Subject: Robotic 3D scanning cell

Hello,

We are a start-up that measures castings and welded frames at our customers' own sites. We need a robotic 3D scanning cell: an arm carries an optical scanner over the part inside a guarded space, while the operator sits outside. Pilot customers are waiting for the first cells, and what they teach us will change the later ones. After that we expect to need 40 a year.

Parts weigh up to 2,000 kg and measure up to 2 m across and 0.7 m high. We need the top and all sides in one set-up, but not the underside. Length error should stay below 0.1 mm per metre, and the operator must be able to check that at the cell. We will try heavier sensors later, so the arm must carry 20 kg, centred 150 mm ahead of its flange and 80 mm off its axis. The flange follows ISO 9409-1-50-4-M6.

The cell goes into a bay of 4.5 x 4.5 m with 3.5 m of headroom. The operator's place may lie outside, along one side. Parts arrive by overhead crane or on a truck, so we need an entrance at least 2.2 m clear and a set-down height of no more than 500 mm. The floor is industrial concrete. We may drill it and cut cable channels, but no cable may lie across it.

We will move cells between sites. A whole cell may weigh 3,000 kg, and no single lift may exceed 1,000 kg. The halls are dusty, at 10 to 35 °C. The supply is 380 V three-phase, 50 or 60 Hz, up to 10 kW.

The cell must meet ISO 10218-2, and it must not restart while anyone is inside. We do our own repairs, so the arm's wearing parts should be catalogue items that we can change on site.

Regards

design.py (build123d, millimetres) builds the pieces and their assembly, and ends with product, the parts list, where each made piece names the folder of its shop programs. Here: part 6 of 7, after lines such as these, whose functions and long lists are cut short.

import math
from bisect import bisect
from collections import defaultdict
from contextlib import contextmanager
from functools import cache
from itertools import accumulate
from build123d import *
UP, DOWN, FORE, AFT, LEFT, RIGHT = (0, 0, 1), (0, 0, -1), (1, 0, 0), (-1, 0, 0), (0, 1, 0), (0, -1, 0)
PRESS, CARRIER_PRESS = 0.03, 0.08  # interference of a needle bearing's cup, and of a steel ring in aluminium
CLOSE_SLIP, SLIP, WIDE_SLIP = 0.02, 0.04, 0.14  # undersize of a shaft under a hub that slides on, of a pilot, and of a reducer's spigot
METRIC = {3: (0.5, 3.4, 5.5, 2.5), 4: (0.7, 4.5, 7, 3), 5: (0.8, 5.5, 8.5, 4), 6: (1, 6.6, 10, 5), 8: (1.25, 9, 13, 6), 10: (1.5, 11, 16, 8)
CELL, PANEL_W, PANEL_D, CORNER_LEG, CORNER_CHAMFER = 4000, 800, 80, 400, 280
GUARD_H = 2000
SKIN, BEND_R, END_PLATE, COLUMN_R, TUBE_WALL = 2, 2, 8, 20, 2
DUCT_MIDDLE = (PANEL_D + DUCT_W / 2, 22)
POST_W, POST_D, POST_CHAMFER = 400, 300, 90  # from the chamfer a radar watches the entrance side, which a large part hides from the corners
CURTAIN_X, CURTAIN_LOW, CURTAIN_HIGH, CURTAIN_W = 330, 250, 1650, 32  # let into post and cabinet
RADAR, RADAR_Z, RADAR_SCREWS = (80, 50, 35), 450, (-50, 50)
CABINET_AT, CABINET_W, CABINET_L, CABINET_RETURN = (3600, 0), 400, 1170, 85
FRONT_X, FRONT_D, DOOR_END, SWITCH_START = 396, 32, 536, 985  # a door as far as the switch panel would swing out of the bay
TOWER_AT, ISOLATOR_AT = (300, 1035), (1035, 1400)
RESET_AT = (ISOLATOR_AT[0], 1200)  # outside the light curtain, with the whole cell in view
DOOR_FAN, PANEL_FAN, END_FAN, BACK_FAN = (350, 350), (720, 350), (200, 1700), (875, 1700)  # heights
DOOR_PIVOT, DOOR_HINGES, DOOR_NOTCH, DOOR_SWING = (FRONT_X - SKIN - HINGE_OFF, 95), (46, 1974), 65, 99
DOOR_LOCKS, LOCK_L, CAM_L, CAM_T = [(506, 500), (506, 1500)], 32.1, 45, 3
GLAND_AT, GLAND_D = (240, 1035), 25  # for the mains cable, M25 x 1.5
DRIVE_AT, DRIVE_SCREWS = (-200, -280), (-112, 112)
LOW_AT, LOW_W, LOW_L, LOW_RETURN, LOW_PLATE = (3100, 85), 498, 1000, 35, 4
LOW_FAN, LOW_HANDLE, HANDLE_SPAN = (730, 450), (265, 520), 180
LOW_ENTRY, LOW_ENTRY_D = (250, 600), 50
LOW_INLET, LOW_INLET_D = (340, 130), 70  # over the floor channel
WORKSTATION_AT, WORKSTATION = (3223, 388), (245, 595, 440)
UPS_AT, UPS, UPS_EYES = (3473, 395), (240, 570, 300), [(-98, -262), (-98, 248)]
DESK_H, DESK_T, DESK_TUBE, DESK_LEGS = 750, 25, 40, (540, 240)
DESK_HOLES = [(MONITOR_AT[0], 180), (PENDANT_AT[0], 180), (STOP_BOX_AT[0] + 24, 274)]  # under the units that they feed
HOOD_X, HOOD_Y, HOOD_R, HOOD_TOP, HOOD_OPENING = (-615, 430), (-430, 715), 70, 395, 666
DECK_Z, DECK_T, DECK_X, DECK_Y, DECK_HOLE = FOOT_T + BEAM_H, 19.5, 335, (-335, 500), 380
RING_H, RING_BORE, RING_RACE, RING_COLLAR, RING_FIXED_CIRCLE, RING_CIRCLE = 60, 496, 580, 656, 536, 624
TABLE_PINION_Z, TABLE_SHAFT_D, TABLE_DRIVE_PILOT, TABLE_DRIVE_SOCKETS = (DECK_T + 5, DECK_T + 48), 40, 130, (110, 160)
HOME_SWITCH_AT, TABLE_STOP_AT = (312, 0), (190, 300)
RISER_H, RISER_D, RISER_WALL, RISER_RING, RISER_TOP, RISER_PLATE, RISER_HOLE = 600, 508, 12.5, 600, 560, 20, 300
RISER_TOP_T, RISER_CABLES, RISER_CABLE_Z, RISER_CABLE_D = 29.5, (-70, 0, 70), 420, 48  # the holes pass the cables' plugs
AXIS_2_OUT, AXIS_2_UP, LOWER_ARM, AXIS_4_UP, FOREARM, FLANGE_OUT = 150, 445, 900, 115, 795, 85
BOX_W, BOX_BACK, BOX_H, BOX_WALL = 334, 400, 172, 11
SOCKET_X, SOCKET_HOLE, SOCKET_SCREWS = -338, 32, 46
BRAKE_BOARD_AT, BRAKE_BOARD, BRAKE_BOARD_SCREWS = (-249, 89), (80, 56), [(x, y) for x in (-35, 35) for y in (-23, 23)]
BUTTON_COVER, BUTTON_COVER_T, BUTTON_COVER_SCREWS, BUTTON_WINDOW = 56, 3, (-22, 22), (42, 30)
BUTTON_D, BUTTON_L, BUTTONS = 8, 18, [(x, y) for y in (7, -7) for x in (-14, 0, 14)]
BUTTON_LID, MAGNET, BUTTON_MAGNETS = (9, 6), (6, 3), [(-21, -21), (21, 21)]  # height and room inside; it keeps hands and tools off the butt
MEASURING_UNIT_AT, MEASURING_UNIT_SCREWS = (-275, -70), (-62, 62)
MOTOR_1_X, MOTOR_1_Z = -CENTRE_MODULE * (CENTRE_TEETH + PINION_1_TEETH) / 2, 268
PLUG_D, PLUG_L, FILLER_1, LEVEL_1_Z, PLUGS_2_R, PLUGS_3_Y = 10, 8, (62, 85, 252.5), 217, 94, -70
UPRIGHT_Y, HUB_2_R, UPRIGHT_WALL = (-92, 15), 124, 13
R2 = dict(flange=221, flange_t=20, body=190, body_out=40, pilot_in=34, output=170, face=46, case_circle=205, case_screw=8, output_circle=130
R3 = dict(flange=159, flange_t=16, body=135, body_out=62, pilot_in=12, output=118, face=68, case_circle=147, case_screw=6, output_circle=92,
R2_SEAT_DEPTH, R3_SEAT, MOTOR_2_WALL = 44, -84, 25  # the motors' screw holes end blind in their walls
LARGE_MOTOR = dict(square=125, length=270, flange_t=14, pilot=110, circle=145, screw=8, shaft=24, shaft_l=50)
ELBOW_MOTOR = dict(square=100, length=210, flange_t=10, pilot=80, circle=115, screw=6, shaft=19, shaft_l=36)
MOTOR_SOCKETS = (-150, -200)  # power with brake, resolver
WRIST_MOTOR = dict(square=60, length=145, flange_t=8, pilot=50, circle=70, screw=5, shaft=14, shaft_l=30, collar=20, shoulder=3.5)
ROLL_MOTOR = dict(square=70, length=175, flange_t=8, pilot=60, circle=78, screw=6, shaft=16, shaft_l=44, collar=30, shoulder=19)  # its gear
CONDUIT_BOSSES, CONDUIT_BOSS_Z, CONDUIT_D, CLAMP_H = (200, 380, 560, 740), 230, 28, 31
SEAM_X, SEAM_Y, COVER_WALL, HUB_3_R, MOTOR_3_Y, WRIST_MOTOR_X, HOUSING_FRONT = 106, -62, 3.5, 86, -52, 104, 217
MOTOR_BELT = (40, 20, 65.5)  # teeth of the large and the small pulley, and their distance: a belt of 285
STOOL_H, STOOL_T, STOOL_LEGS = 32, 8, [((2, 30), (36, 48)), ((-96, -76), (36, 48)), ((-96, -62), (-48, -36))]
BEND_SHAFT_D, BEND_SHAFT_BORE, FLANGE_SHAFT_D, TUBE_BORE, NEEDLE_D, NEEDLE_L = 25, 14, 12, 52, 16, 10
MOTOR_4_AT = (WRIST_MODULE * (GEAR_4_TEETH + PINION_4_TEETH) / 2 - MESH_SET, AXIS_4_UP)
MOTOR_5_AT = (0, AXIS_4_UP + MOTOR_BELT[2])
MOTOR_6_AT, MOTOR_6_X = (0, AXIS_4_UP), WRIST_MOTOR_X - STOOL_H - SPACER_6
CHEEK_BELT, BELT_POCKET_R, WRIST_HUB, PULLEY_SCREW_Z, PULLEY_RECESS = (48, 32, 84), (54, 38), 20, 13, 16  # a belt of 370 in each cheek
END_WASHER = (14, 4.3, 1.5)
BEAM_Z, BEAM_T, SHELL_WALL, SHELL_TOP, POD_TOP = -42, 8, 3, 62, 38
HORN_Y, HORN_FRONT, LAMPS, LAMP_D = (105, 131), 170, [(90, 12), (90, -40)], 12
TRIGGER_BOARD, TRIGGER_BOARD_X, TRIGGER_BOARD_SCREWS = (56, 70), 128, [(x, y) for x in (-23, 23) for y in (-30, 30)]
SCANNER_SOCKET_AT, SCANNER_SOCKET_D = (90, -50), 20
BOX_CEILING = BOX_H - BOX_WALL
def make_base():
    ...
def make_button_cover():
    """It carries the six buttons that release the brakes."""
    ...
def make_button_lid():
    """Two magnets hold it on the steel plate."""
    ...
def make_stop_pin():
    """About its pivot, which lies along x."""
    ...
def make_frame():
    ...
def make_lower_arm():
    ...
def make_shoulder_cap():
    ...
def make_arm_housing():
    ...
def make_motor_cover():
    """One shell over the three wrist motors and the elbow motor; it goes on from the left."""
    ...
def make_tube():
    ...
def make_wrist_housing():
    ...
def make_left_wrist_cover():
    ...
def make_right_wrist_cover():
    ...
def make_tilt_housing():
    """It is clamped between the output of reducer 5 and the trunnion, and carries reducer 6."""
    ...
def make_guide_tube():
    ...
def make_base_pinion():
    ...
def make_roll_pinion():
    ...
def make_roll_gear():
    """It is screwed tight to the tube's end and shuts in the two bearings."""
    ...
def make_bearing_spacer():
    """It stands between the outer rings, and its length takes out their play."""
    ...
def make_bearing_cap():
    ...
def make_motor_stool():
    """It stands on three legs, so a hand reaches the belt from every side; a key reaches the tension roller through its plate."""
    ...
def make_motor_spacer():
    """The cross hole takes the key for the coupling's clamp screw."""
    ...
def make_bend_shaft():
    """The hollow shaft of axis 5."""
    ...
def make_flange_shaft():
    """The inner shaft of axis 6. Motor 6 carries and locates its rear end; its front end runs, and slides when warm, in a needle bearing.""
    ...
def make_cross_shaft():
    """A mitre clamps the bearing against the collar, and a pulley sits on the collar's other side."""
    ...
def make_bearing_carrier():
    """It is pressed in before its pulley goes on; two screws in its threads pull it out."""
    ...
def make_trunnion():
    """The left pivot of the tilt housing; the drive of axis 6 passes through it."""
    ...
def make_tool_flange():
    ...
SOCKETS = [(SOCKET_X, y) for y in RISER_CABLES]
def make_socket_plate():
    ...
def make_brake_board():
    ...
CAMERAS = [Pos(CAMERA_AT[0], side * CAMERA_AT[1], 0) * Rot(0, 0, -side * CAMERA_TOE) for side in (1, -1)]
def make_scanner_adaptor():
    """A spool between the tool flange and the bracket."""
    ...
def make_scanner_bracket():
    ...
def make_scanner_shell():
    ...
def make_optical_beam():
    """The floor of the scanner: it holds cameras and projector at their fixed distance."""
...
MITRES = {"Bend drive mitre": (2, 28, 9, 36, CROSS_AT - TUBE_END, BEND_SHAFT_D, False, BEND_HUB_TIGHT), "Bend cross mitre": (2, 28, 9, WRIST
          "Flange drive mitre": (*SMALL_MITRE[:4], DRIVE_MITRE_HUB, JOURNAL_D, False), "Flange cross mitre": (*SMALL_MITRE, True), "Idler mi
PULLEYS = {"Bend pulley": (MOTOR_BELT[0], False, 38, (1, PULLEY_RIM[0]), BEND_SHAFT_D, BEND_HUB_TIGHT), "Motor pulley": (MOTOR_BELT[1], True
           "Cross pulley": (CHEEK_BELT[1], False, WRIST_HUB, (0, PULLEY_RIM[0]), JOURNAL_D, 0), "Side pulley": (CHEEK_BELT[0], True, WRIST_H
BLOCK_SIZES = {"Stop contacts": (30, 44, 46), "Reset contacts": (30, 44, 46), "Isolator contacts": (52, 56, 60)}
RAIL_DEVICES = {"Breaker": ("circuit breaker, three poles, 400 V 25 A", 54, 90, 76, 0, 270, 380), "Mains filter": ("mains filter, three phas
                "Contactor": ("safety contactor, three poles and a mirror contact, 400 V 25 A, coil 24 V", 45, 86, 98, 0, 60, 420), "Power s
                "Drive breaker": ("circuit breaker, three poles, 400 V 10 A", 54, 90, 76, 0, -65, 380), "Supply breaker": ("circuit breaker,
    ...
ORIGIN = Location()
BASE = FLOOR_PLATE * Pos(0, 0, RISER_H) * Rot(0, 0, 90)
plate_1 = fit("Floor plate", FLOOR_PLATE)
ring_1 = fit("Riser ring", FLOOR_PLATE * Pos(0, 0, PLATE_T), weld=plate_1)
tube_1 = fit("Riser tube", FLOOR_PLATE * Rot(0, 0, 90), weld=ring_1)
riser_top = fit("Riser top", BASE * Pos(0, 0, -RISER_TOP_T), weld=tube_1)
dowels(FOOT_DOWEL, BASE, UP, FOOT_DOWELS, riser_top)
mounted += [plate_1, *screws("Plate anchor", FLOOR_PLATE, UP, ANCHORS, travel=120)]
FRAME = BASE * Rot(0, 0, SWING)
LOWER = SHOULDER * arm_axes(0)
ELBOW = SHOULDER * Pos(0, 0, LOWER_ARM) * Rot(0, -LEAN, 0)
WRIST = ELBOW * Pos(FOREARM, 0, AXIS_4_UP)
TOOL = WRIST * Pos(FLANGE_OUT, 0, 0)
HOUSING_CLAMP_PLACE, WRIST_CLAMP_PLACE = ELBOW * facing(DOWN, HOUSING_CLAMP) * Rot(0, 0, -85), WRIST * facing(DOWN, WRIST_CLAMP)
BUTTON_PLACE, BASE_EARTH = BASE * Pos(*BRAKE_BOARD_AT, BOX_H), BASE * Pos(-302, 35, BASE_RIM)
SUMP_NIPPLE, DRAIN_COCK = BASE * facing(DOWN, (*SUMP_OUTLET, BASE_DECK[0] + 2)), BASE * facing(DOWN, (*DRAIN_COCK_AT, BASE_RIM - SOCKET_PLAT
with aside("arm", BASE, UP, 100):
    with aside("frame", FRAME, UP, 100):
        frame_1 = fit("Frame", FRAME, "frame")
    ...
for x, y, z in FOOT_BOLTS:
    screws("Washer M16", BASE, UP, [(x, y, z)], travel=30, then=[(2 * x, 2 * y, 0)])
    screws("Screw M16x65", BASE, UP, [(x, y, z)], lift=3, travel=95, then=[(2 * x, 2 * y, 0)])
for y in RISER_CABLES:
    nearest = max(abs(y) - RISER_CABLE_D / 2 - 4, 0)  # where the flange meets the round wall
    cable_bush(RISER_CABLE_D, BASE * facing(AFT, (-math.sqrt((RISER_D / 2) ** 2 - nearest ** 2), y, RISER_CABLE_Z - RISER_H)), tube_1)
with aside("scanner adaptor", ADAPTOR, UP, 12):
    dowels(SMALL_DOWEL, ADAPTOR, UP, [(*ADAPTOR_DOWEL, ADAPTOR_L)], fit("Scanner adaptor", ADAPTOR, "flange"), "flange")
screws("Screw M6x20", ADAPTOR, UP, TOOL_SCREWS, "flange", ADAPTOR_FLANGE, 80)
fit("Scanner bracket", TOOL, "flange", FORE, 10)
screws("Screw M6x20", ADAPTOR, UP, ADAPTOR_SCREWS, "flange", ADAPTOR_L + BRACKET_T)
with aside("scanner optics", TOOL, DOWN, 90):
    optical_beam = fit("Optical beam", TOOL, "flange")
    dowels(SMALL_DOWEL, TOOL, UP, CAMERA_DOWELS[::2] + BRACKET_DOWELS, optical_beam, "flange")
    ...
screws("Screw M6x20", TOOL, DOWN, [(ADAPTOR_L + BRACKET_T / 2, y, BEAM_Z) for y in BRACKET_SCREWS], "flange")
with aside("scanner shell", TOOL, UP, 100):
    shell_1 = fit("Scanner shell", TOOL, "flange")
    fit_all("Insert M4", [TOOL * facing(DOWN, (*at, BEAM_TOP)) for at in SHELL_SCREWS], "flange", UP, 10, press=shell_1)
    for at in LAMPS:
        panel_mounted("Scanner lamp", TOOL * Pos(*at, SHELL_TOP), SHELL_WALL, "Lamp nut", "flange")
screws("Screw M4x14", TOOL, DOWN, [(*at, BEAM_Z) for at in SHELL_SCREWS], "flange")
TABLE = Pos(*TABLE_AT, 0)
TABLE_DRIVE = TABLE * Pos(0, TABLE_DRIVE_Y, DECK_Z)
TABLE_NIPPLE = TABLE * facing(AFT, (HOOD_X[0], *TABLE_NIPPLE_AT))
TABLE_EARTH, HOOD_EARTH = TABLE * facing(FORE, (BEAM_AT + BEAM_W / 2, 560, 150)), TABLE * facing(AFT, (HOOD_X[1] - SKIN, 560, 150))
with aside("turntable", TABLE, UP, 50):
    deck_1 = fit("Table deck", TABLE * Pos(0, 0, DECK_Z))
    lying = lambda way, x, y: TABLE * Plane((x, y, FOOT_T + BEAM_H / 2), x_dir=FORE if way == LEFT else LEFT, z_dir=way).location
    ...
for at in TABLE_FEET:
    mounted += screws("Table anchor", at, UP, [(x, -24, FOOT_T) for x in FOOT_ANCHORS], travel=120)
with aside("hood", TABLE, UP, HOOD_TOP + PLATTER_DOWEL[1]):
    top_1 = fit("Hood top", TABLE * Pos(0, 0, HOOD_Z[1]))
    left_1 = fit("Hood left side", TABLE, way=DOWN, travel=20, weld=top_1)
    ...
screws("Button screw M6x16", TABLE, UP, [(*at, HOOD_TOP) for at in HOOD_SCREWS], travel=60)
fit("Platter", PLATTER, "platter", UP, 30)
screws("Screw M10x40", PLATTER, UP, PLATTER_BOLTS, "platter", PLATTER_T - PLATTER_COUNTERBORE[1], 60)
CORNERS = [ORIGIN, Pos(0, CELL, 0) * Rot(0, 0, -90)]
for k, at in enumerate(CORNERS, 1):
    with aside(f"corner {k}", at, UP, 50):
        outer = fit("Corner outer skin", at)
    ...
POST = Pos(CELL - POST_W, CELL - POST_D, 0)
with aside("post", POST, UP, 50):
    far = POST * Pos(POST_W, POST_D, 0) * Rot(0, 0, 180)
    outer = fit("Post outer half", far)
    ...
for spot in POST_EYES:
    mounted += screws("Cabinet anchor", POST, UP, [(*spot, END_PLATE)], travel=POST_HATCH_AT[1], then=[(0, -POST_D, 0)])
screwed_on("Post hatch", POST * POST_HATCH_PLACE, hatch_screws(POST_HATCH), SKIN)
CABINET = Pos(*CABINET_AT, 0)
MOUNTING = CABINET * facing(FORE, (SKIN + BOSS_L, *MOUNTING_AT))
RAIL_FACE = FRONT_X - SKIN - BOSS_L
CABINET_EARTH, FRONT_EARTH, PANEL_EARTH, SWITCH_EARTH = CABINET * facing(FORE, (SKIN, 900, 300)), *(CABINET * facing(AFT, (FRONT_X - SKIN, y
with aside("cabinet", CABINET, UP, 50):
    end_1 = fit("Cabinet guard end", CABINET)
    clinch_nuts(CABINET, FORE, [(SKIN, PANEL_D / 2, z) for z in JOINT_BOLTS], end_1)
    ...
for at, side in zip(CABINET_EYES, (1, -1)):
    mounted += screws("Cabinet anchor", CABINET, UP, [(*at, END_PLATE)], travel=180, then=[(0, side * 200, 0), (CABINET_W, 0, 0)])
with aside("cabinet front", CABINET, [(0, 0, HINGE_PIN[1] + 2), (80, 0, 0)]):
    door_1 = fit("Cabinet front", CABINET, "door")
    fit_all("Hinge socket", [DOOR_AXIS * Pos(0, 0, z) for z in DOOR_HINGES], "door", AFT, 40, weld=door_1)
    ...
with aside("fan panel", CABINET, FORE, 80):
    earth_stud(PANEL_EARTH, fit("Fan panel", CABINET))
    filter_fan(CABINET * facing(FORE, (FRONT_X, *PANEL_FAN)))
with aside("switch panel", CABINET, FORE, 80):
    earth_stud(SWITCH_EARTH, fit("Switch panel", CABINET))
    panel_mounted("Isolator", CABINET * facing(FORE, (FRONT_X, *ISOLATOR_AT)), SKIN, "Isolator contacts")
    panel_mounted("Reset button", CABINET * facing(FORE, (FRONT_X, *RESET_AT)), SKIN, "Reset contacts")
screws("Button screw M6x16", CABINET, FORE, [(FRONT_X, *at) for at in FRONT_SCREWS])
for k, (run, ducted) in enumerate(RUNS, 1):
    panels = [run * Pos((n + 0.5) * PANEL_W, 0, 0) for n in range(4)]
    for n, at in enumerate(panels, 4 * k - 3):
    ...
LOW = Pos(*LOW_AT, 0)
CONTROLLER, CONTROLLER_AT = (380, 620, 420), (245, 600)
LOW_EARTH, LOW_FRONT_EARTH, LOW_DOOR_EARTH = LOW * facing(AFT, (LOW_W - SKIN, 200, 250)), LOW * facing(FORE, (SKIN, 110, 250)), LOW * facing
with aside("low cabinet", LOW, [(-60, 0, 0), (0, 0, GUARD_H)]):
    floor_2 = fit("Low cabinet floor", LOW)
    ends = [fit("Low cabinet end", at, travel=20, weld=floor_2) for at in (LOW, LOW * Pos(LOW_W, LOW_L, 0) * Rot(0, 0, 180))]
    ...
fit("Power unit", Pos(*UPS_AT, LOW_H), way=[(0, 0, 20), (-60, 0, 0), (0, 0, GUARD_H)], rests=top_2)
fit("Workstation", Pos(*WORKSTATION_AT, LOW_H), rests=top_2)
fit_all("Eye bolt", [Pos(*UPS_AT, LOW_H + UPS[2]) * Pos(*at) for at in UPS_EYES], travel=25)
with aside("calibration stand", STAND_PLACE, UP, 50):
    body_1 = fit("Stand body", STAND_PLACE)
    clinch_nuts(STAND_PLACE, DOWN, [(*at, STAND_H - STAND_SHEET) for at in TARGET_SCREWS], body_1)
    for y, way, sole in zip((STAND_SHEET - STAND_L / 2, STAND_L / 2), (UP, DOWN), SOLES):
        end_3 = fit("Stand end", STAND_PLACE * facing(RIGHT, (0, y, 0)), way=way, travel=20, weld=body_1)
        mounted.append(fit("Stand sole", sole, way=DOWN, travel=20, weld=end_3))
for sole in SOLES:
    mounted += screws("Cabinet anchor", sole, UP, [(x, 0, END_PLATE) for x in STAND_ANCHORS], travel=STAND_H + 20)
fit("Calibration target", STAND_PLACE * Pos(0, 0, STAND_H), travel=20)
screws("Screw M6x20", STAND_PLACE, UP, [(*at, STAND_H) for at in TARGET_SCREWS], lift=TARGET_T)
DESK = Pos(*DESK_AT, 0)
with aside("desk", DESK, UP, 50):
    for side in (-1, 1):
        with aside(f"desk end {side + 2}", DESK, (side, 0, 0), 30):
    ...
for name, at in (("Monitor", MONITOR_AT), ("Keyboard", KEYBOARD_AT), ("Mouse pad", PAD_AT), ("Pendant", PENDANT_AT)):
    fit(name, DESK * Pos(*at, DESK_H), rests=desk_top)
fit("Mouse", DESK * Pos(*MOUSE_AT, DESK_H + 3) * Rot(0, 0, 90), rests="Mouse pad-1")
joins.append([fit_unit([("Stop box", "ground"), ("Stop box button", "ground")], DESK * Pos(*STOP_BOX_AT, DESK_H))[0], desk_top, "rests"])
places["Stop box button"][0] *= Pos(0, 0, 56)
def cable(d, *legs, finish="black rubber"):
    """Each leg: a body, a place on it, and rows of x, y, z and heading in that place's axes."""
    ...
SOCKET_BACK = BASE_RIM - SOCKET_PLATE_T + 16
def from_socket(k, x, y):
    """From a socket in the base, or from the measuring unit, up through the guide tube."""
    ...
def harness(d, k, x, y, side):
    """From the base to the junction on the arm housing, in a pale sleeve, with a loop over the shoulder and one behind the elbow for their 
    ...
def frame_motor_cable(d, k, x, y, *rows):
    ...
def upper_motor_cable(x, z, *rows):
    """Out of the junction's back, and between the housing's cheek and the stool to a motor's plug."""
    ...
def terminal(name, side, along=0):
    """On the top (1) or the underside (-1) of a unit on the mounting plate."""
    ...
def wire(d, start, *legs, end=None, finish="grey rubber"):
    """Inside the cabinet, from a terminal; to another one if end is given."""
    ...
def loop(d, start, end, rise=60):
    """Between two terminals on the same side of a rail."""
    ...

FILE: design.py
def inside(*rows):
    return "ground", CABINET, *rows


def to_floor(x, y):
    """Out through the cabinet's floor, into the channel that leads to arm, table and desk."""
    return inside((CABINET_INLET[0] + x, CABINET_INLET[1] + y, 200, DOWN), (CABINET_INLET[0] + x, CABINET_INLET[1] + y, 0, DOWN))


def to_low_cabinet(y, z, *rows):
    return inside((130, CABINET_WAY[0] + y, 350, DOWN), (0, CABINET_WAY[0] + y, CABINET_WAY[1] + z, AFT), *rows)


def earth(*legs):
    return cable(4, *legs, finish="#9ab520 rubber")


def on_stud(at, way=1, body="ground"):
    """Where an earth wire leaves its stud (1) or comes to it (-1)."""
    return body, at, (0, 0, 16, (0, 0, way))


def on_earth_block(along):
    return "ground", MOUNTING, (*terminal("Earth block", -1, along), (0, -1, 0))


def to_door(z):
    """Round the door's hinge side, in a loop that lets it open."""
    return inside((275, 330, z + 260, (0.2, -1, -1)), (300, 150, z + 120, DOWN)), ("door", CABINET, (350, 160, z + 20, (0.3, 1, -0.3)))


def button_lead(x, y):
    """A loop of 110 under the ceiling."""
    out, top = math.copysign(1, y), BUTTON_COVER_T - BUTTON_L
    return cable(1.2, ("ground", BUTTON_PLACE, (x, y, top, DOWN), (x - 5, y + 20 * out, top - 6, (0, out, 0)), (x, y + 45 * out, top - 4, FORE), (x + 5, y + 20 * out, top - 2, (0, -out, 0)), (x, y, -BOX_WALL - 14, DOWN)))


def low_to_floor(x, y):
    return "ground", LOW, (LOW_INLET[0] + x, LOW_INLET[1] + y, 70, DOWN), (LOW_INLET[0] + x, LOW_INLET[1] + y, 0, DOWN)


def along_duct(z, corner):
    """Up from the floor channel between two anchors and along the guard, to that corner column (1, 2) or to the post (3)."""
    rows = [(2550 + 3 * (z - DUCT_Z), DUCT_Y, 0, (-1, 0, 0.5)), (2450, DUCT_Y, z, AFT), (340, DUCT_Y, z, AFT), (260, DUCT_Y + 30, z, (-1, 1, 0)), (DUCT_Y + 30, 260, z, (-1, 1, 0)), (DUCT_Y, 340, z, LEFT), (DUCT_Y, CELL - 340, z, LEFT),
            (DUCT_Y + 30, CELL - 260, z, (1, 1, 0)), (260, CELL - DUCT_Y - 30, z, (1, 1, 0)), (340, CELL - DUCT_Y, z, FORE), (CELL - POST_W + 40, CELL - DUCT_Y, z, FORE)]
    return "ground", ORIGIN, *rows[:4 * corner]


def lamp_leads(x, y, plug):
    return [cable(1.2, ("flange", TOOL, (TRIGGER_BOARD_X - 24, plug + side, PROJECTOR_TOP + 18, (-1, 0, 1)), (x + side, y, SHELL_TOP - 10, (0, (y - plug) / 60, 1)))) for side in (-1, 1)]


CONTROLLER_SIDE = LOW_AT[0] + CONTROLLER_AT[0] + CONTROLLER[0] / 2 - CABINET_AT[0]
CONTROLLER_END = CONTROLLER_AT[1] - CONTROLLER[1] / 2
DUCT_Y, DUCT_Z = DUCT_MIDDLE
ISOLATOR_BACK = FRONT_X - SKIN - BLOCK_SIZES["Isolator contacts"][2]

# Supply rails
#   400 V, three phases, 25 A: gland - isolator - breaker - mains filter - two safety contactors in series - the arm controller's drives (6 kW); 5 x 4 mm2
#   400 V, 10 A: second contactor - drive breaker - table servo drive (1.5 kW); 4 x 1.5 mm2
#   400 V, 6 A, ahead of the contactors: mains filter - control breaker - the arm controller's computer, fan and 24 V supply; 3 x 1.5 mm2
#   24 V, 8 A, from that supply, and so live in every stop: the six holding brakes through the brake board and its release buttons, the measuring unit and the pendant
#   24 V, 20 A: mains filter - supply breaker (6 A) - power supply - fuse module; 4 A each to PLC with fans and tower, safety controller with light curtain and radars, network switch and scanner, 2 A to the table drive's logic; 1.5 mm2
#   230 V, 10 A: breaker - socket breaker with earth-leakage trip - power unit - workstation and monitor; 3 x 1.5 mm2
#   Earth: gland - earth block - a stud each on both cabinets, their fronts and doors, the table's frame and hood; the power cables' earth cores go on to the arm's stud and to every motor
# Drives and inputs
#   Motors 1 and 2 (7 A rated, 18 A peak) and their brakes: arm controller - low cabinet's floor - riser - power socket - one cable each, 2.5 mm2; resolvers - measuring unit - signal socket - arm controller
#   Motor 3 (3 A, 9 A), motors 4 to 6 (1.5 A, 5 A), their brakes and resolvers: power and signal harness - junction - one hybrid cable each, 4 x 0.75 mm2 with a brake pair and three resolver pairs of 0.14 mm2
#   Table motor (5 A, 15 A), its brake and encoder: table servo drive - floor channel; home switch - PLC input
#   Stop buttons on desk, table and pendant, light curtain: two channels each - safety controller - safe stop of all drives, then the contactor coils; the contactors' mirror contacts are read back
#   Restart: only by the reset button on the switch panel, while the curtain is clear and none of the three radars finds anyone in the cell
#   Table: once the curtain has been broken, its drive stays at safe torque off in every mode until that restart
#   Cameras, projector and scanner lamps: 24 V, trigger and Ethernet - scanner socket in the base - conduit - trigger board; images - network switch - workstation
#   Filter fans and signal tower: PLC outputs; brake buttons: two wires each to the brake board
# Arm, table, desk and the guard's duct are reached from the cabinets through channels in the floor
# A cable of several cores is drawn as one line
cables = [
    *[cable(16, ("ground", BASE, (x, y, SOCKET_BACK - 78, DOWN), (-RISER_D / 2 - 5, y, RISER_CABLE_Z - RISER_H, FORE), (30 - RISER_D / 2, y, RISER_CABLE_Z - RISER_H, FORE), (-100, y, -380, DOWN), (-100, y, -RISER_H, DOWN))) for x, y in SOCKETS],
    harness(13, 0, 7, -12, -9),
    harness(8, "unit", -8, -15, 9),
    frame_motor_cable(11, 0, 2, 14, (-5, 150, 310, (-0.2, 1, 0.3)), (-70, 185, 365, (-1, 0, 0.6)), (MOTOR_1_X, 82.5, MOTOR_1_Z - MOTOR_SOCKETS[0], RIGHT)),
    frame_motor_cable(7, "unit", -12, 12, (-22, 145, 312, (-0.2, 1, 0.4)), (-80, 165, 400, (-1, 0, 1)), (MOTOR_1_X, 82.5, MOTOR_1_Z - MOTOR_SOCKETS[1], RIGHT)),
    frame_motor_cable(11, 0, 15, 3, (22, 135, 290, (0.2, 1, 0)), (95, 180, 285, FORE), (AXIS_2_OUT, UPRIGHT_Y[1] - MOTOR_SOCKETS[0], AXIS_2_UP - 82.5, UP)),
    frame_motor_cable(7, "unit", 3, 1, (8, 140, 280, (0.1, 1, 0)), (85, 215, 290, FORE), (AXIS_2_OUT, UPRIGHT_Y[1] - MOTOR_SOCKETS[1], AXIS_2_UP - 82.5, UP)),
    cable(6, ("ground", BASE, (SOCKET_X, SOCKETS[1][1], SOCKET_BACK, UP), (MEASURING_UNIT_AT[0], MEASURING_UNIT_AT[1], BOX_CEILING - 50, UP))),
    cable(6, ("ground", BASE, (SOCKET_X + 8, SOCKETS[0][1], SOCKET_BACK, UP), (-310, 20, 90, (0.2, 1, 0.3)), (BRAKE_BOARD_AT[0] - 20, BRAKE_BOARD_AT[1] - 20, BOX_CEILING - 22, UP))),
    cable(6, ("ground", BASE, (BRAKE_BOARD_AT[0], BRAKE_BOARD_AT[1] + 20, BOX_CEILING - 22, DOWN), (-300, 20, 70, (-0.3, -1, -0.1)), (SOCKET_X - 6, SOCKETS[0][1] + 6, SOCKET_BACK, DOWN))),
    upper_motor_cable(5, -5, (81, -54, 104, (-1, -0.2, -0.8)), (54, -45, 81, (-1, 0.6, -0.9)), (30, -17, 62, (-0.5, 1, -0.2)), (0, MOTOR_3_Y + 110, 58, LEFT)),
    upper_motor_cable(5, 5, (88, -56, 132, (-1, 0, 0.7)), (55, -48, 165, (-0.3, 0.1, 1)), (48, -36, 205, (0, 0.5, 1)), (48, 0, 217, LEFT), (45, 42, 205, (-0.1, 0.7, -1)), (35, 68, 165, (-1, 0.6, -0.6)),
                      (4, MOTOR_4_AT[0], AXIS_4_UP + 42, AFT)),
    upper_motor_cable(-5, 5, (73, -54, 124, (-1, -0.2, 0)), (25, -48, 152, (-1, 0.2, 0.9)), (4 - STOOL_H, -38, MOTOR_5_AT[1], AFT)),
    upper_motor_cable(-5, -5, (75, -54, 114, (-1, 0, -0.3)), (29, -49, 102, (-1, 0.3, -0.4)), (-15, -24, 78, (-1, 0.7, -0.3)), (MOTOR_6_X - 100, 0, AXIS_4_UP - 38, AFT)),
    cable(9, from_socket(2, -3, -4), ("frame", FRAME, (10, -45, 288, RIGHT), (12, UPRIGHT_Y[0], 282, RIGHT))),
    cable(CONDUIT_D, ("frame", FRAME, (12, UPRIGHT_Y[0], 282, RIGHT), (20, -215, 370, (0, -0.5, 1))),
          ("lower arm", LOWER, (20, 105, CONDUIT_BOSS_Z + CLAMP_H, (1, -0.3, 0)), *[(x, 6, CONDUIT_BOSS_Z + CLAMP_H, FORE) for x in CONDUIT_BOSSES]),
          ("housing", ELBOW, (75, -285, 15, (1, -0.1, 0.4)), (190, -175, 8, (0.1, 1, -0.2))),
          ("housing", HOUSING_CLAMP_PLACE, (0, 0, CLAMP_H, FORE)), ("housing", ELBOW, (275, 45, -110, (0.5, 0, -1)), (440, 20, -230, (1, -0.12, 0.35))), ("forearm", WRIST_CLAMP_PLACE, (0, 0, CLAMP_H, FORE), (25, 0, CLAMP_H, FORE))),
    cable(9, ("forearm", WRIST_CLAMP_PLACE, (25, 0, CLAMP_H, FORE)), ("tilt", WRIST, (20, -25, -300, FORE)), ("flange", TOOL, (*SCANNER_SOCKET_AT, BEAM_Z - 30, UP))),
    cable(4, ("flange", TOOL, (*SCANNER_SOCKET_AT, BEAM_Z + 10, UP), (86, -44, 26, (0, 0.4, 1)), (TRIGGER_BOARD_X - 26, -8, PROJECTOR_TOP + 16, FORE))),
    *[cable(3, ("flange", TOOL, (TRIGGER_BOARD_X - 14, side * 32, PROJECTOR_TOP + 18, (-0.5, side, 0)), (94, side * 70, 38, (0, side, -0.2))),
            ("flange", TOOL * at, (-14, 0, 22, (1, 0, -0.7)))) for side, at in zip((1, -1), CAMERAS)],
    cable(3, ("flange", TOOL, (SCANNER_SOCKET_AT[0] - 5, SCANNER_SOCKET_AT[1], BEAM_Z + 10, UP), (78, -25, 42, LEFT), (80, 60, 42, (0.2, 1, -0.1))), ("flange", TOOL * CAMERAS[0], (-18, 6, 22, (1, 0.5, -0.7)))),
    cable(3, ("flange", TOOL, (SCANNER_SOCKET_AT[0], SCANNER_SOCKET_AT[1] - 5, BEAM_Z + 10, UP), (88, -76, 30, (0, -1, 0.3))), ("flange", TOOL * CAMERAS[1], (-18, -6, 22, (1, -0.5, -0.7)))),
    *[lead for at, plug in zip(LAMPS, (15, 6)) for lead in lamp_leads(*at, plug)],
    *[button_lead(x + side, y) for x, y in BUTTONS for side in (-1.25, 1.25)],
    cable(3, ("flange", TOOL, (TRIGGER_BOARD_X + 22, 0, PROJECTOR_TOP + 17, (1, 0, -0.2)), (160, 10, PROJECTOR_TOP, (0, 0.4, -1)))),
    *[cable(d, ("ground", TABLE_DRIVE, (85, y, -160, FORE), (150, y - 40, -240, DOWN), (150, y - 40, -DECK_Z, DOWN))) for d, y in zip((12, 8), TABLE_DRIVE_SOCKETS)],

    cable(5, ("ground", TABLE, (*HOME_SWITCH_AT, DECK_Z - 30, DOWN), (340, 0, 0, DOWN))),
    cable(6, ("ground", TABLE, (HOOD_X[0] + SKIN + BLOCK_SIZES["Stop contacts"][2], *TABLE_STOP_AT, FORE), (-460, TABLE_STOP_AT[0], 0, DOWN))),
    *[cable(7, ("ground", DESK, (*at, DESK_H, DOWN), (*at, DESK_UNDER - 60, DOWN), (*at, 0, DOWN))) for at in DESK_HOLES],
    cable(14, inside((*GLAND_AT, 0, UP), (*GLAND_AT, 1250, UP), (ISOLATOR_BACK, ISOLATOR_AT[0], ISOLATOR_AT[1] - 14, FORE))),
    wire(12, ("Breaker", 1), inside((200, 950, 1480, (1, 1, 0)), (ISOLATOR_BACK, ISOLATOR_AT[0], ISOLATOR_AT[1] + 14, FORE))),
    loop(12, ("Breaker", -1), ("Mains filter", -1, 10)),
    loop(12, ("Mains filter", 1), ("Contactor", 1)),
    loop(10, ("Contactor", -1), ("Contactor", -1, -70), 40),
    loop(6, ("Mains filter", 1, 20), ("Supply breaker", 1, 10), 130),
    loop(6, ("Supply breaker", -1), ("Power supply", -1, 28), 40),
    loop(7, ("Mains filter", 1, 28), ("Control breaker", 1), 170),
    wire(7, ("Control breaker", -1), ("ground", MOUNTING, (-300, 200, 110, (0, -1, 0.3)), (-200, -100, 230, (0.3, -1, 0))), to_low_cabinet(25, -22, (CONTROLLER_SIDE, CABINET_WAY[0] + 25, CABINET_WAY[1] - 22, AFT))),
    wire(7, ("Breaker", -1, 18), end=("Socket breaker", 1)),
    wire(12, ("Contactor", 1, -70), ("ground", MOUNTING, (-50, 420, 100, (-0.3, 0, 1)), (-70, 200, 170, (0, -1, 0))), to_low_cabinet(-20, 0, (CONTROLLER_SIDE, CABINET_WAY[0] - 20, CABINET_WAY[1], AFT))),
    loop(7, ("Contactor", 1, -84), ("Drive breaker", 1, -10), 28),
    wire(7, ("Drive breaker", -1), ("ground", MOUNTING, (-112, 100, 20, (0, -1, 0)), (-112, 10, 20, (0, -1, 0))), end=("Table servo drive", 1, 25)),
    wire(6, ("Power supply", -1), end=("Fuse module", 1)),
    loop(4, ("Fuse module", -1, -12), ("PLC", -1, 55), 35),
    loop(4, ("Fuse module", -1, 12), ("Safety controller", -1, -30), 14),
    loop(4, ("Fuse module", -1, 4), ("Network switch", -1, -22), 100),
    wire(5, ("Fuse module", -1, -4), to_floor(20, 12)),
    wire(4, ("Fuse module", -1, -8), end=("Table servo drive", 1, 0)),
    wire(5, ("Safety controller", -1, 30), inside((200, 900, 960, (1, 1, 0.3)), (FRONT_X - SKIN - BLOCK_SIZES["Reset contacts"][2], *RESET_AT, FORE))),
    wire(4, ("Safety controller", 1, 10), end=("Contactor", -1, -85)),
    wire(4, ("Safety controller", 1, 25), end=("Contactor", -1, 15)),
    wire(6, ("Safety controller", -1, -25), end=("Table servo drive", 1, -25)),
    loop(6, ("PLC", -1, 40), ("Network switch", -1, -15)),
    wire(6, ("Safety controller", -1), to_low_cabinet(0, 20, (CONTROLLER_SIDE, CABINET_WAY[0], CABINET_WAY[1] + 20, AFT))),
    wire(6, ("Network switch", -1), to_low_cabinet(20, 0, (CONTROLLER_SIDE, CABINET_WAY[0] + 20, CABINET_WAY[1], AFT))),
    wire(12, ("Table servo drive", -1, -25), to_floor(-15, -20)),
    wire(8, ("Table servo drive", -1, 25), to_floor(-22, 0)),
    wire(8, ("Safety controller", -1, 25), to_floor(0, -5)),
    wire(5, ("PLC", -1, -55), ("ground", MOUNTING, (-290, -300, 60, (0, -1, 0))), to_floor(15, -20)),
    wire(9, ("Network switch", -1, 15), to_floor(-10, 20)),
    wire(5, ("PLC", 1, -55), ("ground", MOUNTING, (-255, 240, 110, (0, 1, 0.4)), (-250, 420, 150, (0.4, 1, 0))), inside((250, 900, 1850, (0.2, 1, 0.3)), (*TOWER_AT, GUARD_H - 30, UP))),
    wire(5, ("Safety controller", -1, 12), inside((100, 900, 880, LEFT), (CURTAIN_X, CABINET_L - 38, 800, LEFT))),
    wire(4, ("PLC", 1, -45), ("ground", MOUNTING, (-310, 240, 60, (-0.3, 1, 0))), inside((END_FAN[0], 45, END_FAN[1], RIGHT))),
    cable(4, inside((END_FAN[0], 45, END_FAN[1] + 40, LEFT), (45, BACK_FAN[0] - 40, BACK_FAN[1], AFT)), finish="grey rubber"),
    cable(4, inside((45, BACK_FAN[0] + 40, BACK_FAN[1], FORE), (END_FAN[0], CABINET_L - 45, END_FAN[1], LEFT)), finish="grey rubber"),
    wire(4, ("PLC", -1, -45), *to_door(520), ("door", CABINET, (FRONT_X - 45, *DOOR_FAN, (1, 0.5, -0.7)))),
    wire(4, ("PLC", -1, -35), inside((275, 360, 830, (0.3, 0, -1)), (300, 450, 560, (0, 1, -0.6)), (FRONT_X - 45, *PANEL_FAN, (1, 0.5, -0.7)))),
    cable(4, ("ground", LOW, (CONTROLLER_AT[0], LOW_FAN[0], LOW_PLATE + CONTROLLER[2], UP), (45, LOW_FAN[0], LOW_FAN[1] + 50, AFT))),
    # Mains to the power unit and the network to the workstation come up behind the low cabinet
    *[wire(7, start, to_low_cabinet(-10, z), ("ground", LOW, (462, 440 - 10 * k, 240 + z, (0, -0.7, 1)), (455, 250 - 10 * k, 500, (-0.3, -1, 0.7)), (LOW_ENTRY[0] + k * 10, 60, LOW_ENTRY[1], RIGHT), (LOW_ENTRY[0] + k * 10, 0, LOW_ENTRY[1], RIGHT)),
           ("ground", ORIGIN, (x, 45, 700, UP), (x, y, 780, LEFT)))
      for k, start, z, x, y in ((1, ("Socket breaker", -1), 32, UPS_AT[0] - 60, UPS_AT[1] - UPS[1] / 2), (-1, ("Network switch", -1, 8), -25, WORKSTATION_AT[0] + 60, WORKSTATION_AT[1] - WORKSTATION[1] / 2))],
    cable(7, ("ground", ORIGIN, (UPS_AT[0], UPS_AT[1] - UPS[1] / 2, 900, RIGHT), (3350, 35, 900, AFT), (WORKSTATION_AT[0], WORKSTATION_AT[1] - WORKSTATION[1] / 2, 900, LEFT))),
    # Earth wires
    earth(on_earth_block(21), inside((GLAND_AT[0] - 25, GLAND_AT[1], 200, DOWN), (GLAND_AT[0] - 5, GLAND_AT[1], 40, DOWN))),
    earth(on_earth_block(15), on_stud(SWITCH_EARTH, -1)),
    earth(on_stud(SWITCH_EARTH), inside((335, 957, 585, RIGHT)), on_stud(PANEL_EARTH, -1)),
    earth(on_earth_block(9), to_door(640)[0], on_stud(FRONT_EARTH, -1, "door")),
    earth(on_earth_block(3), inside((100, 800, 450, DOWN)), on_stud(CABINET_EARTH, -1)),
    earth(on_earth_block(-3), to_floor(0, -24)),
    earth(on_earth_block(-9), to_low_cabinet(-28, -22), ("ground", LOW, (462, 400, 110, RIGHT), (440, 240, 200, (0, -1, 1))), on_stud(LOW_EARTH, -1)),
    earth(on_stud(LOW_EARTH), ("ground", LOW, (LOW_W / 2, 200, 120, AFT)), on_stud(LOW_FRONT_EARTH, -1)),
    earth(on_stud(LOW_FRONT_EARTH), ("ground", LOW, (70, 180, 270, (0, 1, 1))), on_stud(LOW_DOOR_EARTH, -1, "low door")),
    earth(on_stud(TABLE_EARTH), ("ground", TABLE, (350, 540, 0, DOWN))),
    earth(on_stud(TABLE_EARTH), ("ground", TABLE, (365, 440, 60, FORE)), on_stud(HOOD_EARTH, -1)),
    earth(("ground", BASE, (SOCKET_X + 8, SOCKETS[0][1] + 8, SOCKET_BACK, UP), (-318, -12, 55, LEFT)), on_stud(BASE_EARTH, -1)),
    # From the arm controller into the floor channel: power and signal to the arm's sockets, and the pendant's line; from the power unit and the workstation to the monitor
    *[cable(d, ("ground", LOW, (LOW_INLET[0] + x, CONTROLLER_END, z, RIGHT)), low_to_floor(x, y)) for d, x, y, z in ((16, -12, 14, 160), (16, 12, 14, 160), (7, 0, -4, 220))],
    *[cable(7, ("ground", ORIGIN, (x, y, 820, RIGHT), (x, 30, 720, DOWN)), ("ground", LOW, (LOW_ENTRY[0] + 5 * k, -15, LOW_ENTRY[1] - 12, LEFT), (LOW_ENTRY[0] + 5 * k, 25, LOW_ENTRY[1] - 12, LEFT), (300 + 10 * k, 100, 420, DOWN)), low_to_floor(10 * k, -18))
      for k, x, y in ((1, UPS_AT[0] - 30, UPS_AT[1] - UPS[1] / 2), (-1, WORKSTATION_AT[0] + 30, WORKSTATION_AT[1] - WORKSTATION[1] / 2))],
    # From the safety controller through the low cabinet's floor and a floor channel into the guard's duct: to the corner radars, and to the light curtain and the radar in the post
    wire(12, ("Safety controller", -1, -12), to_low_cabinet(-8, -8), ("ground", LOW, (466, 400, 60, RIGHT), (440, 240, 95, (-0.5, -1, 0))), low_to_floor(20, -5)),
    cable(8, along_duct(DUCT_Z, 3), ("ground", ORIGIN, (CELL - POST_W + CURTAIN_X, CELL - POST_D + 20, CURTAIN_LOW, UP))),
    cable(5, ("ground", POST, (CURTAIN_X, 20, CURTAIN_LOW, DOWN), (200, 120, 190, (-1, 0, 0.2))), ("ground", POST * POST_RADAR_PLACE, (0, -RADAR[1] / 2, -20, LEFT))),
    *[cable(5, along_duct(DUCT_Z + 7 * side, k), ("ground", at * RADAR_INLET, (0, 0, 6, DOWN), (0, 0, -12, DOWN), (0, 60, -60, LEFT)), ("ground", at * RADAR_PLACE, (0, -RADAR[1] / 2, -20, LEFT)))
      for k, side, at in zip((1, 2), (-1, 1), CORNERS)],
    # Hoses: from the sump of axis 1 to its drain cock, and from the table's grease nipple to the slewing ring
    cable(12, ("ground", SUMP_NIPPLE, (0, 0, 20, UP)), ("ground", BASE, (-120, -65, 62, (-1, -0.4, -0.05)), (-290, -110, 55, (-1, -0.1, 0))), ("ground", DRAIN_COCK, (0, 0, -20, UP)), finish="#c8b070 rubber"),
    cable(6, ("ground", TABLE_NIPPLE, (0, 0, -18, DOWN)), ("ground", TABLE, (-480, 120, 60, (0.5, -0.3, -1)), (-330, 60, 8, FORE), (-190, 60, 8, FORE), (-120, 40, 200, UP), (-150, 20, RING_Z, UP),
                                                           (-RING_BORE / 2, 20, RING_Z + 30, AFT)), finish="#c8b070 rubber"),
]

def copies(name, piece):
    return [at * piece for at in places[name]]


if __name__ == "__main__":
    assembly = Compound(children=[
        *copies("Floor plate", make_floor_plate()),  # Floor plate
        *copies("Riser ring", make_riser_ring()),  # Riser ring
        *copies("Riser tube", make_riser_tube()),  # Riser tube
        *copies("Riser top", make_riser_top()),  # Riser top
        *copies("Dowel 12x30", make_dowel(*DOWEL_SIZES["Dowel 12x30"])),  # Dowel 12x30
        *copies("Plate anchor", make_anchor(*ANCHOR_SIZES["Plate anchor"])),  # Plate anchor
        *copies("Frame", make_frame()),  # Frame
        *copies("Plug", make_plug()),  # Plug
        *copies("Buffer", make_buffer()),  # Buffer
        *copies("Stop pin", make_stop_pin()),  # Stop pin
        *copies("Dowel 8x50", make_dowel(*DOWEL_SIZES["Dowel 8x50"])),  # Dowel 8x50
        *copies("Guide seal", make_lip_seal(*SEALS["Guide seal"])),  # Guide seal
        *copies("Base reducer case", make_base_reducer_case()),  # Base reducer case
        *copies("Base reducer output", make_base_reducer_output()),  # Base reducer output
        *copies("Base reducer centre gear", make_base_reducer_centre_gear()),  # Base reducer centre gear
        *copies("Screw M10x35", make_cap_screw(10, 35)),  # Screw M10x35
        *copies("Base", make_base()),  # Base
        *copies("Screw M12x40", make_cap_screw(12, 40)),  # Screw M12x40
        *copies("Guide tube", make_guide_tube()),  # Guide tube
        *copies("O-ring", make_o_ring()),  # O-ring
        *copies("Screw M5x16", make_cap_screw(5, 16)),  # Screw M5x16
        *copies("Standoff", make_standoff(10)),  # Standoff
        *copies("Brake board", make_brake_board()),  # Brake board
        *copies("Screw M3x6", make_cap_screw(3, 6)),  # Screw M3x6
        *copies("Button cover", make_button_cover()),  # Button cover
        *copies("Brake button", make_brake_button()),  # Brake button
        *copies("Button nut", make_sleeve(12, BUTTON_D, 0, 2.5)),  # Button nut
        *copies("Button lid", make_button_lid()),  # Button lid
        *copies("Magnet", make_dowel(*MAGNET)),  # Magnet
        *copies("Hose nipple", make_fitting(*FITTINGS["Hose nipple"][1:])),  # Hose nipple
        *copies("Drain cock", make_fitting(*FITTINGS["Drain cock"][1:])),  # Drain cock
        *copies("Screw M4x10", make_cap_screw(4, 10)),  # Screw M4x10
        *copies("Measuring unit", make_unit(90, 100, 40, [(0, y) for y in MEASURING_UNIT_SCREWS])),  # Measuring unit
        *copies("Screw M5x12", make_cap_screw(5, 12)),  # Screw M5x12
        *copies("Socket plate", make_socket_plate()),  # Socket plate
        *copies("Earth stud", make_earth_stud()),  # Earth stud
        *copies("Arm socket", make_socket()),  # Arm socket
        *copies("Screw M4x8", make_cap_screw(4, 8)),  # Screw M4x8
        *copies("Screw M6x12", make_cap_screw(6, 12)),  # Screw M6x12
        *copies("Motor case", make_motor_case(LARGE_MOTOR)),  # Motor case
        *copies("Motor stator", make_motor_stator(LARGE_MOTOR)),  # Motor stator
        *copies("Motor rotor", make_motor_rotor(LARGE_MOTOR)),  # Motor rotor
        *copies("Motor brake", make_motor_brake(LARGE_MOTOR)),  # Motor brake
        *copies("Motor resolver", make_motor_resolver(LARGE_MOTOR)),  # Motor resolver
        *copies("Base pinion", make_base_pinion()),  # Base pinion
        *copies("Screw M8x25", make_cap_screw(8, 25)),  # Screw M8x25
        *copies("Shoulder reducer case", make_reducer_case(R2)),  # Shoulder reducer case
        *copies("Shoulder reducer output", make_reducer_output(R2, 0)),  # Shoulder reducer output
        *copies("Screw M8x35", make_cap_screw(8, 35)),  # Screw M8x35
        *copies("Shoulder reducer input", make_reducer_input(R2, LARGE_MOTOR, UPRIGHT_Y[0] - UPRIGHT_Y[1])),  # Shoulder reducer input
        *copies("Lower arm", make_lower_arm()),  # Lower arm
        *copies("Shoulder cap", make_shoulder_cap()),  # Shoulder cap
        *copies("Arm housing", make_arm_housing()),  # Arm housing
        *copies("Tube", make_tube()),  # Tube
        *copies("Bearing cap", make_bearing_cap()),  # Bearing cap
        *copies("Tube seal", make_lip_seal(*SEALS["Tube seal"])),  # Tube seal
        *copies("Bearing 6918 inner ring", make_inner_ring("6918")),  # Bearing 6918 inner ring
        *copies("Bearing 6918 outer ring", make_outer_ring("6918")),  # Bearing 6918 outer ring
        *copies("Bearing spacer", make_bearing_spacer()),  # Bearing spacer
        *copies("Bearing 6905 inner ring", make_inner_ring("6905")),  # Bearing 6905 inner ring
        *copies("Bearing 6905 outer ring", make_outer_ring("6905")),  # Bearing 6905 outer ring
        *copies("Bend shaft", make_bend_shaft()),  # Bend shaft
        *copies("Needle bearing", make_sleeve(NEEDLE_D + PRESS, FLANGE_SHAFT_D + SLIP, 0, NEEDLE_L)),  # Needle bearing
        *copies("Roll gear", make_roll_gear()),  # Roll gear
        *copies("Screw M6x30", make_cap_screw(6, 30)),  # Screw M6x30
        *copies("Bearing 6805 inner ring", make_inner_ring("6805")),  # Bearing 6805 inner ring
        *copies("Bearing 6805 outer ring", make_outer_ring("6805")),  # Bearing 6805 outer ring
        *copies("Key 8x5x10", make_key(*KEY_SIZES["Key 8x5x10"])),  # Key 8x5x10
        *copies("Bend seal", make_lip_seal(*SEALS["Bend seal"])),  # Bend seal
        *copies("Bend pulley", make_pulley(*PULLEYS["Bend pulley"])),  # Bend pulley
        *copies("Motor belt", make_timing_belt(*MOTOR_BELT)),  # Motor belt
        *copies("Tension roller", make_tension_roller()),  # Tension roller
        *copies("Bend drive mitre", make_mitre_gear(*MITRES["Bend drive mitre"])),  # Bend drive mitre
        *copies("Flange shaft", make_flange_shaft()),  # Flange shaft
        *copies("Key 3x3x8", make_key(*KEY_SIZES["Key 3x3x8"])),  # Key 3x3x8
        *copies("Coupling", make_coupling()),  # Coupling
        *copies("Flange drive mitre", make_mitre_gear(*MITRES["Flange drive mitre"])),  # Flange drive mitre
        *copies("Gearmotor case", make_small_motor_case(ROLL_MOTOR)),  # Gearmotor case
        *copies("Gearmotor shaft", make_small_motor_shaft(ROLL_MOTOR)),  # Gearmotor shaft
        *copies("Wrist motor case", make_small_motor_case(WRIST_MOTOR)),  # Wrist motor case
        *copies("Wrist motor shaft", make_small_motor_shaft(WRIST_MOTOR)),  # Wrist motor shaft
        *copies("Roll pinion", make_roll_pinion()),  # Roll pinion
        *copies("Motor stool", make_motor_stool()),  # Motor stool
        *copies("Screw M5x40", make_cap_screw(5, 40)),  # Screw M5x40
        *copies("Motor pulley", make_pulley(*PULLEYS["Motor pulley"])),  # Motor pulley
        *copies("Motor spacer", make_motor_spacer()),  # Motor spacer
        *copies("Screw M5x50", make_cap_screw(5, 50)),  # Screw M5x50
        *copies("Elbow reducer case", make_reducer_case(R3)),  # Elbow reducer case
        *copies("Elbow reducer output", make_reducer_output(R3, 22.5)),  # Elbow reducer output
        *copies("Elbow motor case", make_motor_case(ELBOW_MOTOR)),  # Elbow motor case
        *copies("Elbow motor stator", make_motor_stator(ELBOW_MOTOR)),  # Elbow motor stator
        *copies("Elbow motor rotor", make_motor_rotor(ELBOW_MOTOR)),  # Elbow motor rotor
        *copies("Elbow motor brake", make_motor_brake(ELBOW_MOTOR)),  # Elbow motor brake
        *copies("Elbow motor resolver", make_motor_resolver(ELBOW_MOTOR)),  # Elbow motor resolver
        *copies("Elbow reducer input", make_reducer_input(R3, ELBOW_MOTOR, R3_SEAT - MOTOR_3_Y)),  # Elbow reducer input
        *copies("Screw M6x20", make_cap_screw(6, 20)),  # Screw M6x20
        *copies("Junction", make_junction()),  # Junction
        *copies("Motor cover", make_motor_cover()),  # Motor cover
        *copies("Insert M5", make_sleeve(6, 5, -8, 0)),  # Insert M5
        *copies("Wrist housing", make_wrist_housing()),  # Wrist housing
        *copies("Bearing carrier", make_bearing_carrier()),  # Bearing carrier
        *copies("Bearing 3202 inner ring", make_inner_ring("3202")),  # Bearing 3202 inner ring
        *copies("Bearing 3202 outer ring", make_outer_ring("3202")),  # Bearing 3202 outer ring
        *copies("Cross shaft", make_cross_shaft()),  # Cross shaft
        *copies("Screw M4x12", make_cap_screw(4, 12)),  # Screw M4x12
        *copies("Cross pulley", make_pulley(*PULLEYS["Cross pulley"])),  # Cross pulley
        *copies("Cheek belt", make_timing_belt(*CHEEK_BELT)),  # Cheek belt
        *copies("Bend cross mitre", make_mitre_gear(*MITRES["Bend cross mitre"])),  # Bend cross mitre
        *copies("Flange cross mitre", make_mitre_gear(*MITRES["Flange cross mitre"])),  # Flange cross mitre
        *copies("Tilt seal", make_lip_seal(*SEALS["Tilt seal"])),  # Tilt seal
        *copies("Bearing 6813 inner ring", make_inner_ring("6813")),  # Bearing 6813 inner ring
        *copies("Bearing 6813 outer ring", make_outer_ring("6813")),  # Bearing 6813 outer ring
        *copies("Tilt housing", make_tilt_housing()),  # Tilt housing
        *copies("Bend reducer case", make_bend_reducer_case()),  # Bend reducer case
        *copies("Bend reducer output", make_bend_reducer_output()),  # Bend reducer output
        *copies("Bend reducer input", make_bend_reducer_input()),  # Bend reducer input
        *copies("Flange reducer case", make_flange_reducer_case()),  # Flange reducer case
        *copies("Flange reducer output", make_flange_reducer_output()),  # Flange reducer output
        *copies("Flange reducer input", make_flange_reducer_input()),  # Flange reducer input
        *copies("Screw M4x20", make_cap_screw(4, 20)),  # Screw M4x20
        *copies("Trunnion", make_trunnion()),  # Trunnion
        *copies("Screw M6x90", make_cap_screw(6, 90)),  # Screw M6x90
        *copies("Screw M3x35", make_cap_screw(3, 35)),  # Screw M3x35
        *copies("Idler mitre", make_mitre_gear(*MITRES["Idler mitre"])),  # Idler mitre
        *copies("Tool flange", make_tool_flange()),  # Tool flange
        *copies("Flange mitre", make_mitre_gear(*MITRES["Flange mitre"])),  # Flange mitre
        *copies("End washer", make_sleeve(*END_WASHER[:2], 0, END_WASHER[2])),  # End washer
        *copies("Screw M4x14", make_cap_screw(4, 14)),  # Screw M4x14
        *copies("Side pulley", make_pulley(*PULLEYS["Side pulley"])),  # Side pulley
        *copies("Left wrist cover", make_left_wrist_cover()),  # Left wrist cover
        *copies("Right wrist cover", make_right_wrist_cover()),  # Right wrist cover
        *copies("Screw M10x50", make_cap_screw(10, 50)),  # Screw M10x50
        *copies("Conduit clamp", make_conduit_clamp()),  # Conduit clamp
        *copies("Washer M16", make_sleeve(30, 17, 0, 3)),  # Washer M16
        *copies("Screw M16x65", make_cap_screw(16, 65)),  # Screw M16x65
        *copies("Cable bush 48", make_cable_bush(*BUSH_SIZES["Cable bush 48"])),  # Cable bush 48
        *copies("Dowel", make_dowel(6, 14)),  # Dowel
        *copies("Dowel 4x10", make_dowel(*DOWEL_SIZES["Dowel 4x10"])),  # Dowel 4x10
        *copies("Diamond pin 4x10", make_diamond_pin()),  # Diamond pin 4x10
        *copies("Scanner adaptor", make_scanner_adaptor()),  # Scanner adaptor
        *copies("Scanner bracket", make_scanner_bracket()),  # Scanner bracket
        *copies("Optical beam", make_optical_beam()),  # Optical beam
        *copies("Camera", make_camera()),  # Camera
        *copies("Projector", make_projector()),  # Projector
        *copies("Screw M4x16", make_cap_screw(4, 16)),  # Screw M4x16
        *copies("Scanner socket", make_scanner_socket()),  # Scanner socket
        *copies("Trigger board", make_trigger_board()),  # Trigger board
        *copies("Scanner shell", make_scanner_shell()),  # Scanner shell
        *copies("Insert M4", make_sleeve(5, 4, -6, 0)),  # Insert M4
        *copies("Scanner lamp", make_scanner_lamp()),  # Scanner lamp
        *copies("Lamp nut", make_sleeve(16, LAMP_D, 0, 3)),  # Lamp nut
        *copies("Table deck", make_table_deck()),  # Table deck
        *copies("Table beam", make_table_beam()),  # Table beam
        *copies("Table cross beam", make_table_cross_beam()),  # Table cross beam
        *copies("Table foot", make_table_foot()),  # Table foot
        *copies("Weld boss", make_weld_boss()),  # Weld boss

        *copies("Table drive case", make_table_drive()),  # Table drive case
        *copies("Table drive shaft", make_table_drive_shaft()),  # Table drive shaft
        *copies("Table pinion", make_table_pinion()),  # Table pinion
        *copies("Screw M10x30", make_cap_screw(10, 30)),  # Screw M10x30
        *copies("Home switch", make_home_switch()),  # Home switch
        *copies("Switch nut", make_nut(12, 18, 6)),  # Switch nut
        *copies("Slewing inner ring", make_slewing_inner_ring()),  # Slewing inner ring
        *copies("Slewing outer ring", make_slewing_outer_ring()),  # Slewing outer ring
        *copies("Screw M12x55", make_cap_screw(12, 55)),  # Screw M12x55
        *copies("Table anchor", make_anchor(*ANCHOR_SIZES["Table anchor"])),  # Table anchor
        *copies("Hood top", make_hood_top()),  # Hood top
        *copies("Hood left side", make_hood_left_side()),  # Hood left side
        *copies("Hood right side", make_hood_right_side()),  # Hood right side
        *copies("Hood hatch", make_hood_hatch()),  # Hood hatch
        *copies("Grease nipple", make_fitting(*FITTINGS["Grease nipple"][1:])),  # Grease nipple
        *copies("Nipple nut", make_nut(PLUG_D, 14, 4)),  # Nipple nut
        *copies("Dowel 16x40", make_dowel(*DOWEL_SIZES["Dowel 16x40"])),  # Dowel 16x40
        *copies("Tapping screw 4.8x13", make_tapping_screw(13)),  # Tapping screw 4.8x13
        *copies("Table stop button", make_stop_button()),  # Table stop button
        *copies("Stop contacts", make_contact_block(*BLOCK_SIZES["Stop contacts"])),  # Stop contacts
        *copies("Table vent", make_table_cover("Table vent")),  # Table vent
        *copies("Table socket plate", make_table_cover("Table socket plate")),  # Table socket plate
        *copies("Button screw M6x16", make_button_screw(6, 16)),  # Button screw M6x16
        *copies("Platter", make_platter()),  # Platter
        *copies("Screw M10x40", make_cap_screw(10, 40)),  # Screw M10x40
        *copies("Corner outer skin", make_corner_outer_skin()),  # Corner outer skin
        *copies("Clinch nut", make_clinch_nut()),  # Clinch nut
        *copies("Corner inner skin", make_corner_inner_skin()),  # Corner inner skin
        *copies("Corner plate", make_corner_plate()),  # Corner plate
        *copies("Weld nut", make_nut(12, 19, 10)),  # Weld nut
        *copies("Eye bolt", make_eye_bolt()),  # Eye bolt
        *copies("Corner duct lid", make_corner_duct_lid()),  # Corner duct lid
        *copies("Corner duct wall", make_corner_duct_wall()),  # Corner duct wall
        *copies("Radar", make_radar()),  # Radar
        *copies("Post outer half", make_post_outer_half()),  # Post outer half
        *copies("Post inner half", make_post_inner_half()),  # Post inner half
        *copies("Post plate", make_post_plate()),  # Post plate
        *copies("Cable bush 16", make_cable_bush(*BUSH_SIZES["Cable bush 16"])),  # Cable bush 16
        *copies("Light curtain", make_light_curtain()),  # Light curtain
        *copies("Cabinet anchor", make_anchor(*ANCHOR_SIZES["Cabinet anchor"])),  # Cabinet anchor
        *copies("Post hatch", make_post_hatch()),  # Post hatch
        *copies("Cabinet guard end", make_cabinet_guard_end()),  # Cabinet guard end
        *copies("Cabinet floor", make_cabinet_floor()),  # Cabinet floor
        *copies("Cabinet entrance end", make_cabinet_entrance_end()),  # Cabinet entrance end
        *copies("Cabinet back", make_cabinet_back()),  # Cabinet back
        *copies("Cabinet roof", make_cabinet_roof()),  # Cabinet roof
        *copies("Cabinet rail", make_cabinet_rail()),  # Cabinet rail
        *copies("Long hinge pin", make_hinge_pin(RAIL_FACE - DOOR_PIVOT[0])),  # Long hinge pin
        *copies("Cable bush 80", make_cable_bush(*BUSH_SIZES["Cable bush 80"])),  # Cable bush 80
        *copies("Cable bush 100", make_cable_bush(*BUSH_SIZES["Cable bush 100"])),  # Cable bush 100
        *copies("Mains gland", make_mains_gland()),  # Mains gland
        *copies("Spare gland", make_spare_gland()),  # Spare gland
        *copies("Gland nut", make_nut(GLAND_D, 32, 5)),  # Gland nut
        *copies("Signal tower", make_signal_tower()),  # Signal tower
        *copies("Panel nut", make_sleeve(29, 22, 0, 6)),  # Panel nut
        *copies("Filter fan", make_filter_fan()),  # Filter fan
        *copies("Mounting plate", make_mounting_plate()),  # Mounting plate
        *copies("Rail", make_din_rail()),  # Rail
        *copies("Power supply", make_rail_device(*RAIL_DEVICES["Power supply"][1:4])),  # Power supply
        *copies("Control breaker", make_rail_device(*RAIL_DEVICES["Control breaker"][1:4])),  # Control breaker
        *copies("Supply breaker", make_rail_device(*RAIL_DEVICES["Supply breaker"][1:4])),  # Supply breaker
        *copies("Drive breaker", make_rail_device(*RAIL_DEVICES["Drive breaker"][1:4])),  # Drive breaker
        *copies("Contactor", make_rail_device(*RAIL_DEVICES["Contactor"][1:4])),  # Contactor
        *copies("Mains filter", make_rail_device(*RAIL_DEVICES["Mains filter"][1:4])),  # Mains filter
        *copies("Breaker", make_rail_device(*RAIL_DEVICES["Breaker"][1:4])),  # Breaker
        *copies("Screw M6x10", make_cap_screw(6, 10)),  # Screw M6x10
        *copies("PLC", make_rail_device(*RAIL_DEVICES["PLC"][1:4])),  # PLC
        *copies("Fuse module", make_rail_device(*RAIL_DEVICES["Fuse module"][1:4])),  # Fuse module
        *copies("Safety controller", make_rail_device(*RAIL_DEVICES["Safety controller"][1:4])),  # Safety controller
        *copies("Earth block", make_rail_device(*RAIL_DEVICES["Earth block"][1:4])),  # Earth block
        *copies("Network switch", make_rail_device(*RAIL_DEVICES["Network switch"][1:4])),  # Network switch
        *copies("Socket breaker", make_rail_device(*RAIL_DEVICES["Socket breaker"][1:4])),  # Socket breaker
        *copies("Table servo drive", make_unit(90, 200, 190, [(0, v) for v in DRIVE_SCREWS], METRIC[6][1])),  # Table servo drive
        *copies("Cabinet front", make_cabinet_front()),  # Cabinet front
        *copies("Hinge socket", make_hinge_socket()),  # Hinge socket
        *copies("Lock housing", make_lock_housing()),  # Lock housing
        *copies("Lock barrel", make_lock_barrel()),  # Lock barrel
        *copies("Flat cam", make_lock_cam(LOCK_L)),  # Flat cam
        *copies("Fan panel", make_fan_panel()),  # Fan panel
        *copies("Switch panel", make_switch_panel()),  # Switch panel
        *copies("Isolator", make_isolator()),  # Isolator
        *copies("Isolator contacts", make_contact_block(*BLOCK_SIZES["Isolator contacts"])),  # Isolator contacts
        *copies("Reset button", make_reset_button()),  # Reset button
        *copies("Reset contacts", make_contact_block(*BLOCK_SIZES["Reset contacts"])),  # Reset contacts
        *copies("Guard panel", make_guard_panel()),  # Guard panel
        *copies("Panel shoe", make_panel_shoe()),  # Panel shoe
        *copies("Guard window", make_guard_window()),  # Guard window
        *copies("Window nut", make_window_nut()),  # Window nut
        *copies("Nut M6", make_nut(6, 10, 5.2)),  # Nut M6
        *copies("Cable duct", make_cable_duct()),  # Cable duct
        *copies("Duct anchor", make_anchor(*ANCHOR_SIZES["Duct anchor"])),  # Duct anchor
        *copies("Panel anchor", make_anchor(*ANCHOR_SIZES["Panel anchor"])),  # Panel anchor
        *copies("Low cabinet plate", make_low_cabinet_plate()),  # Low cabinet plate
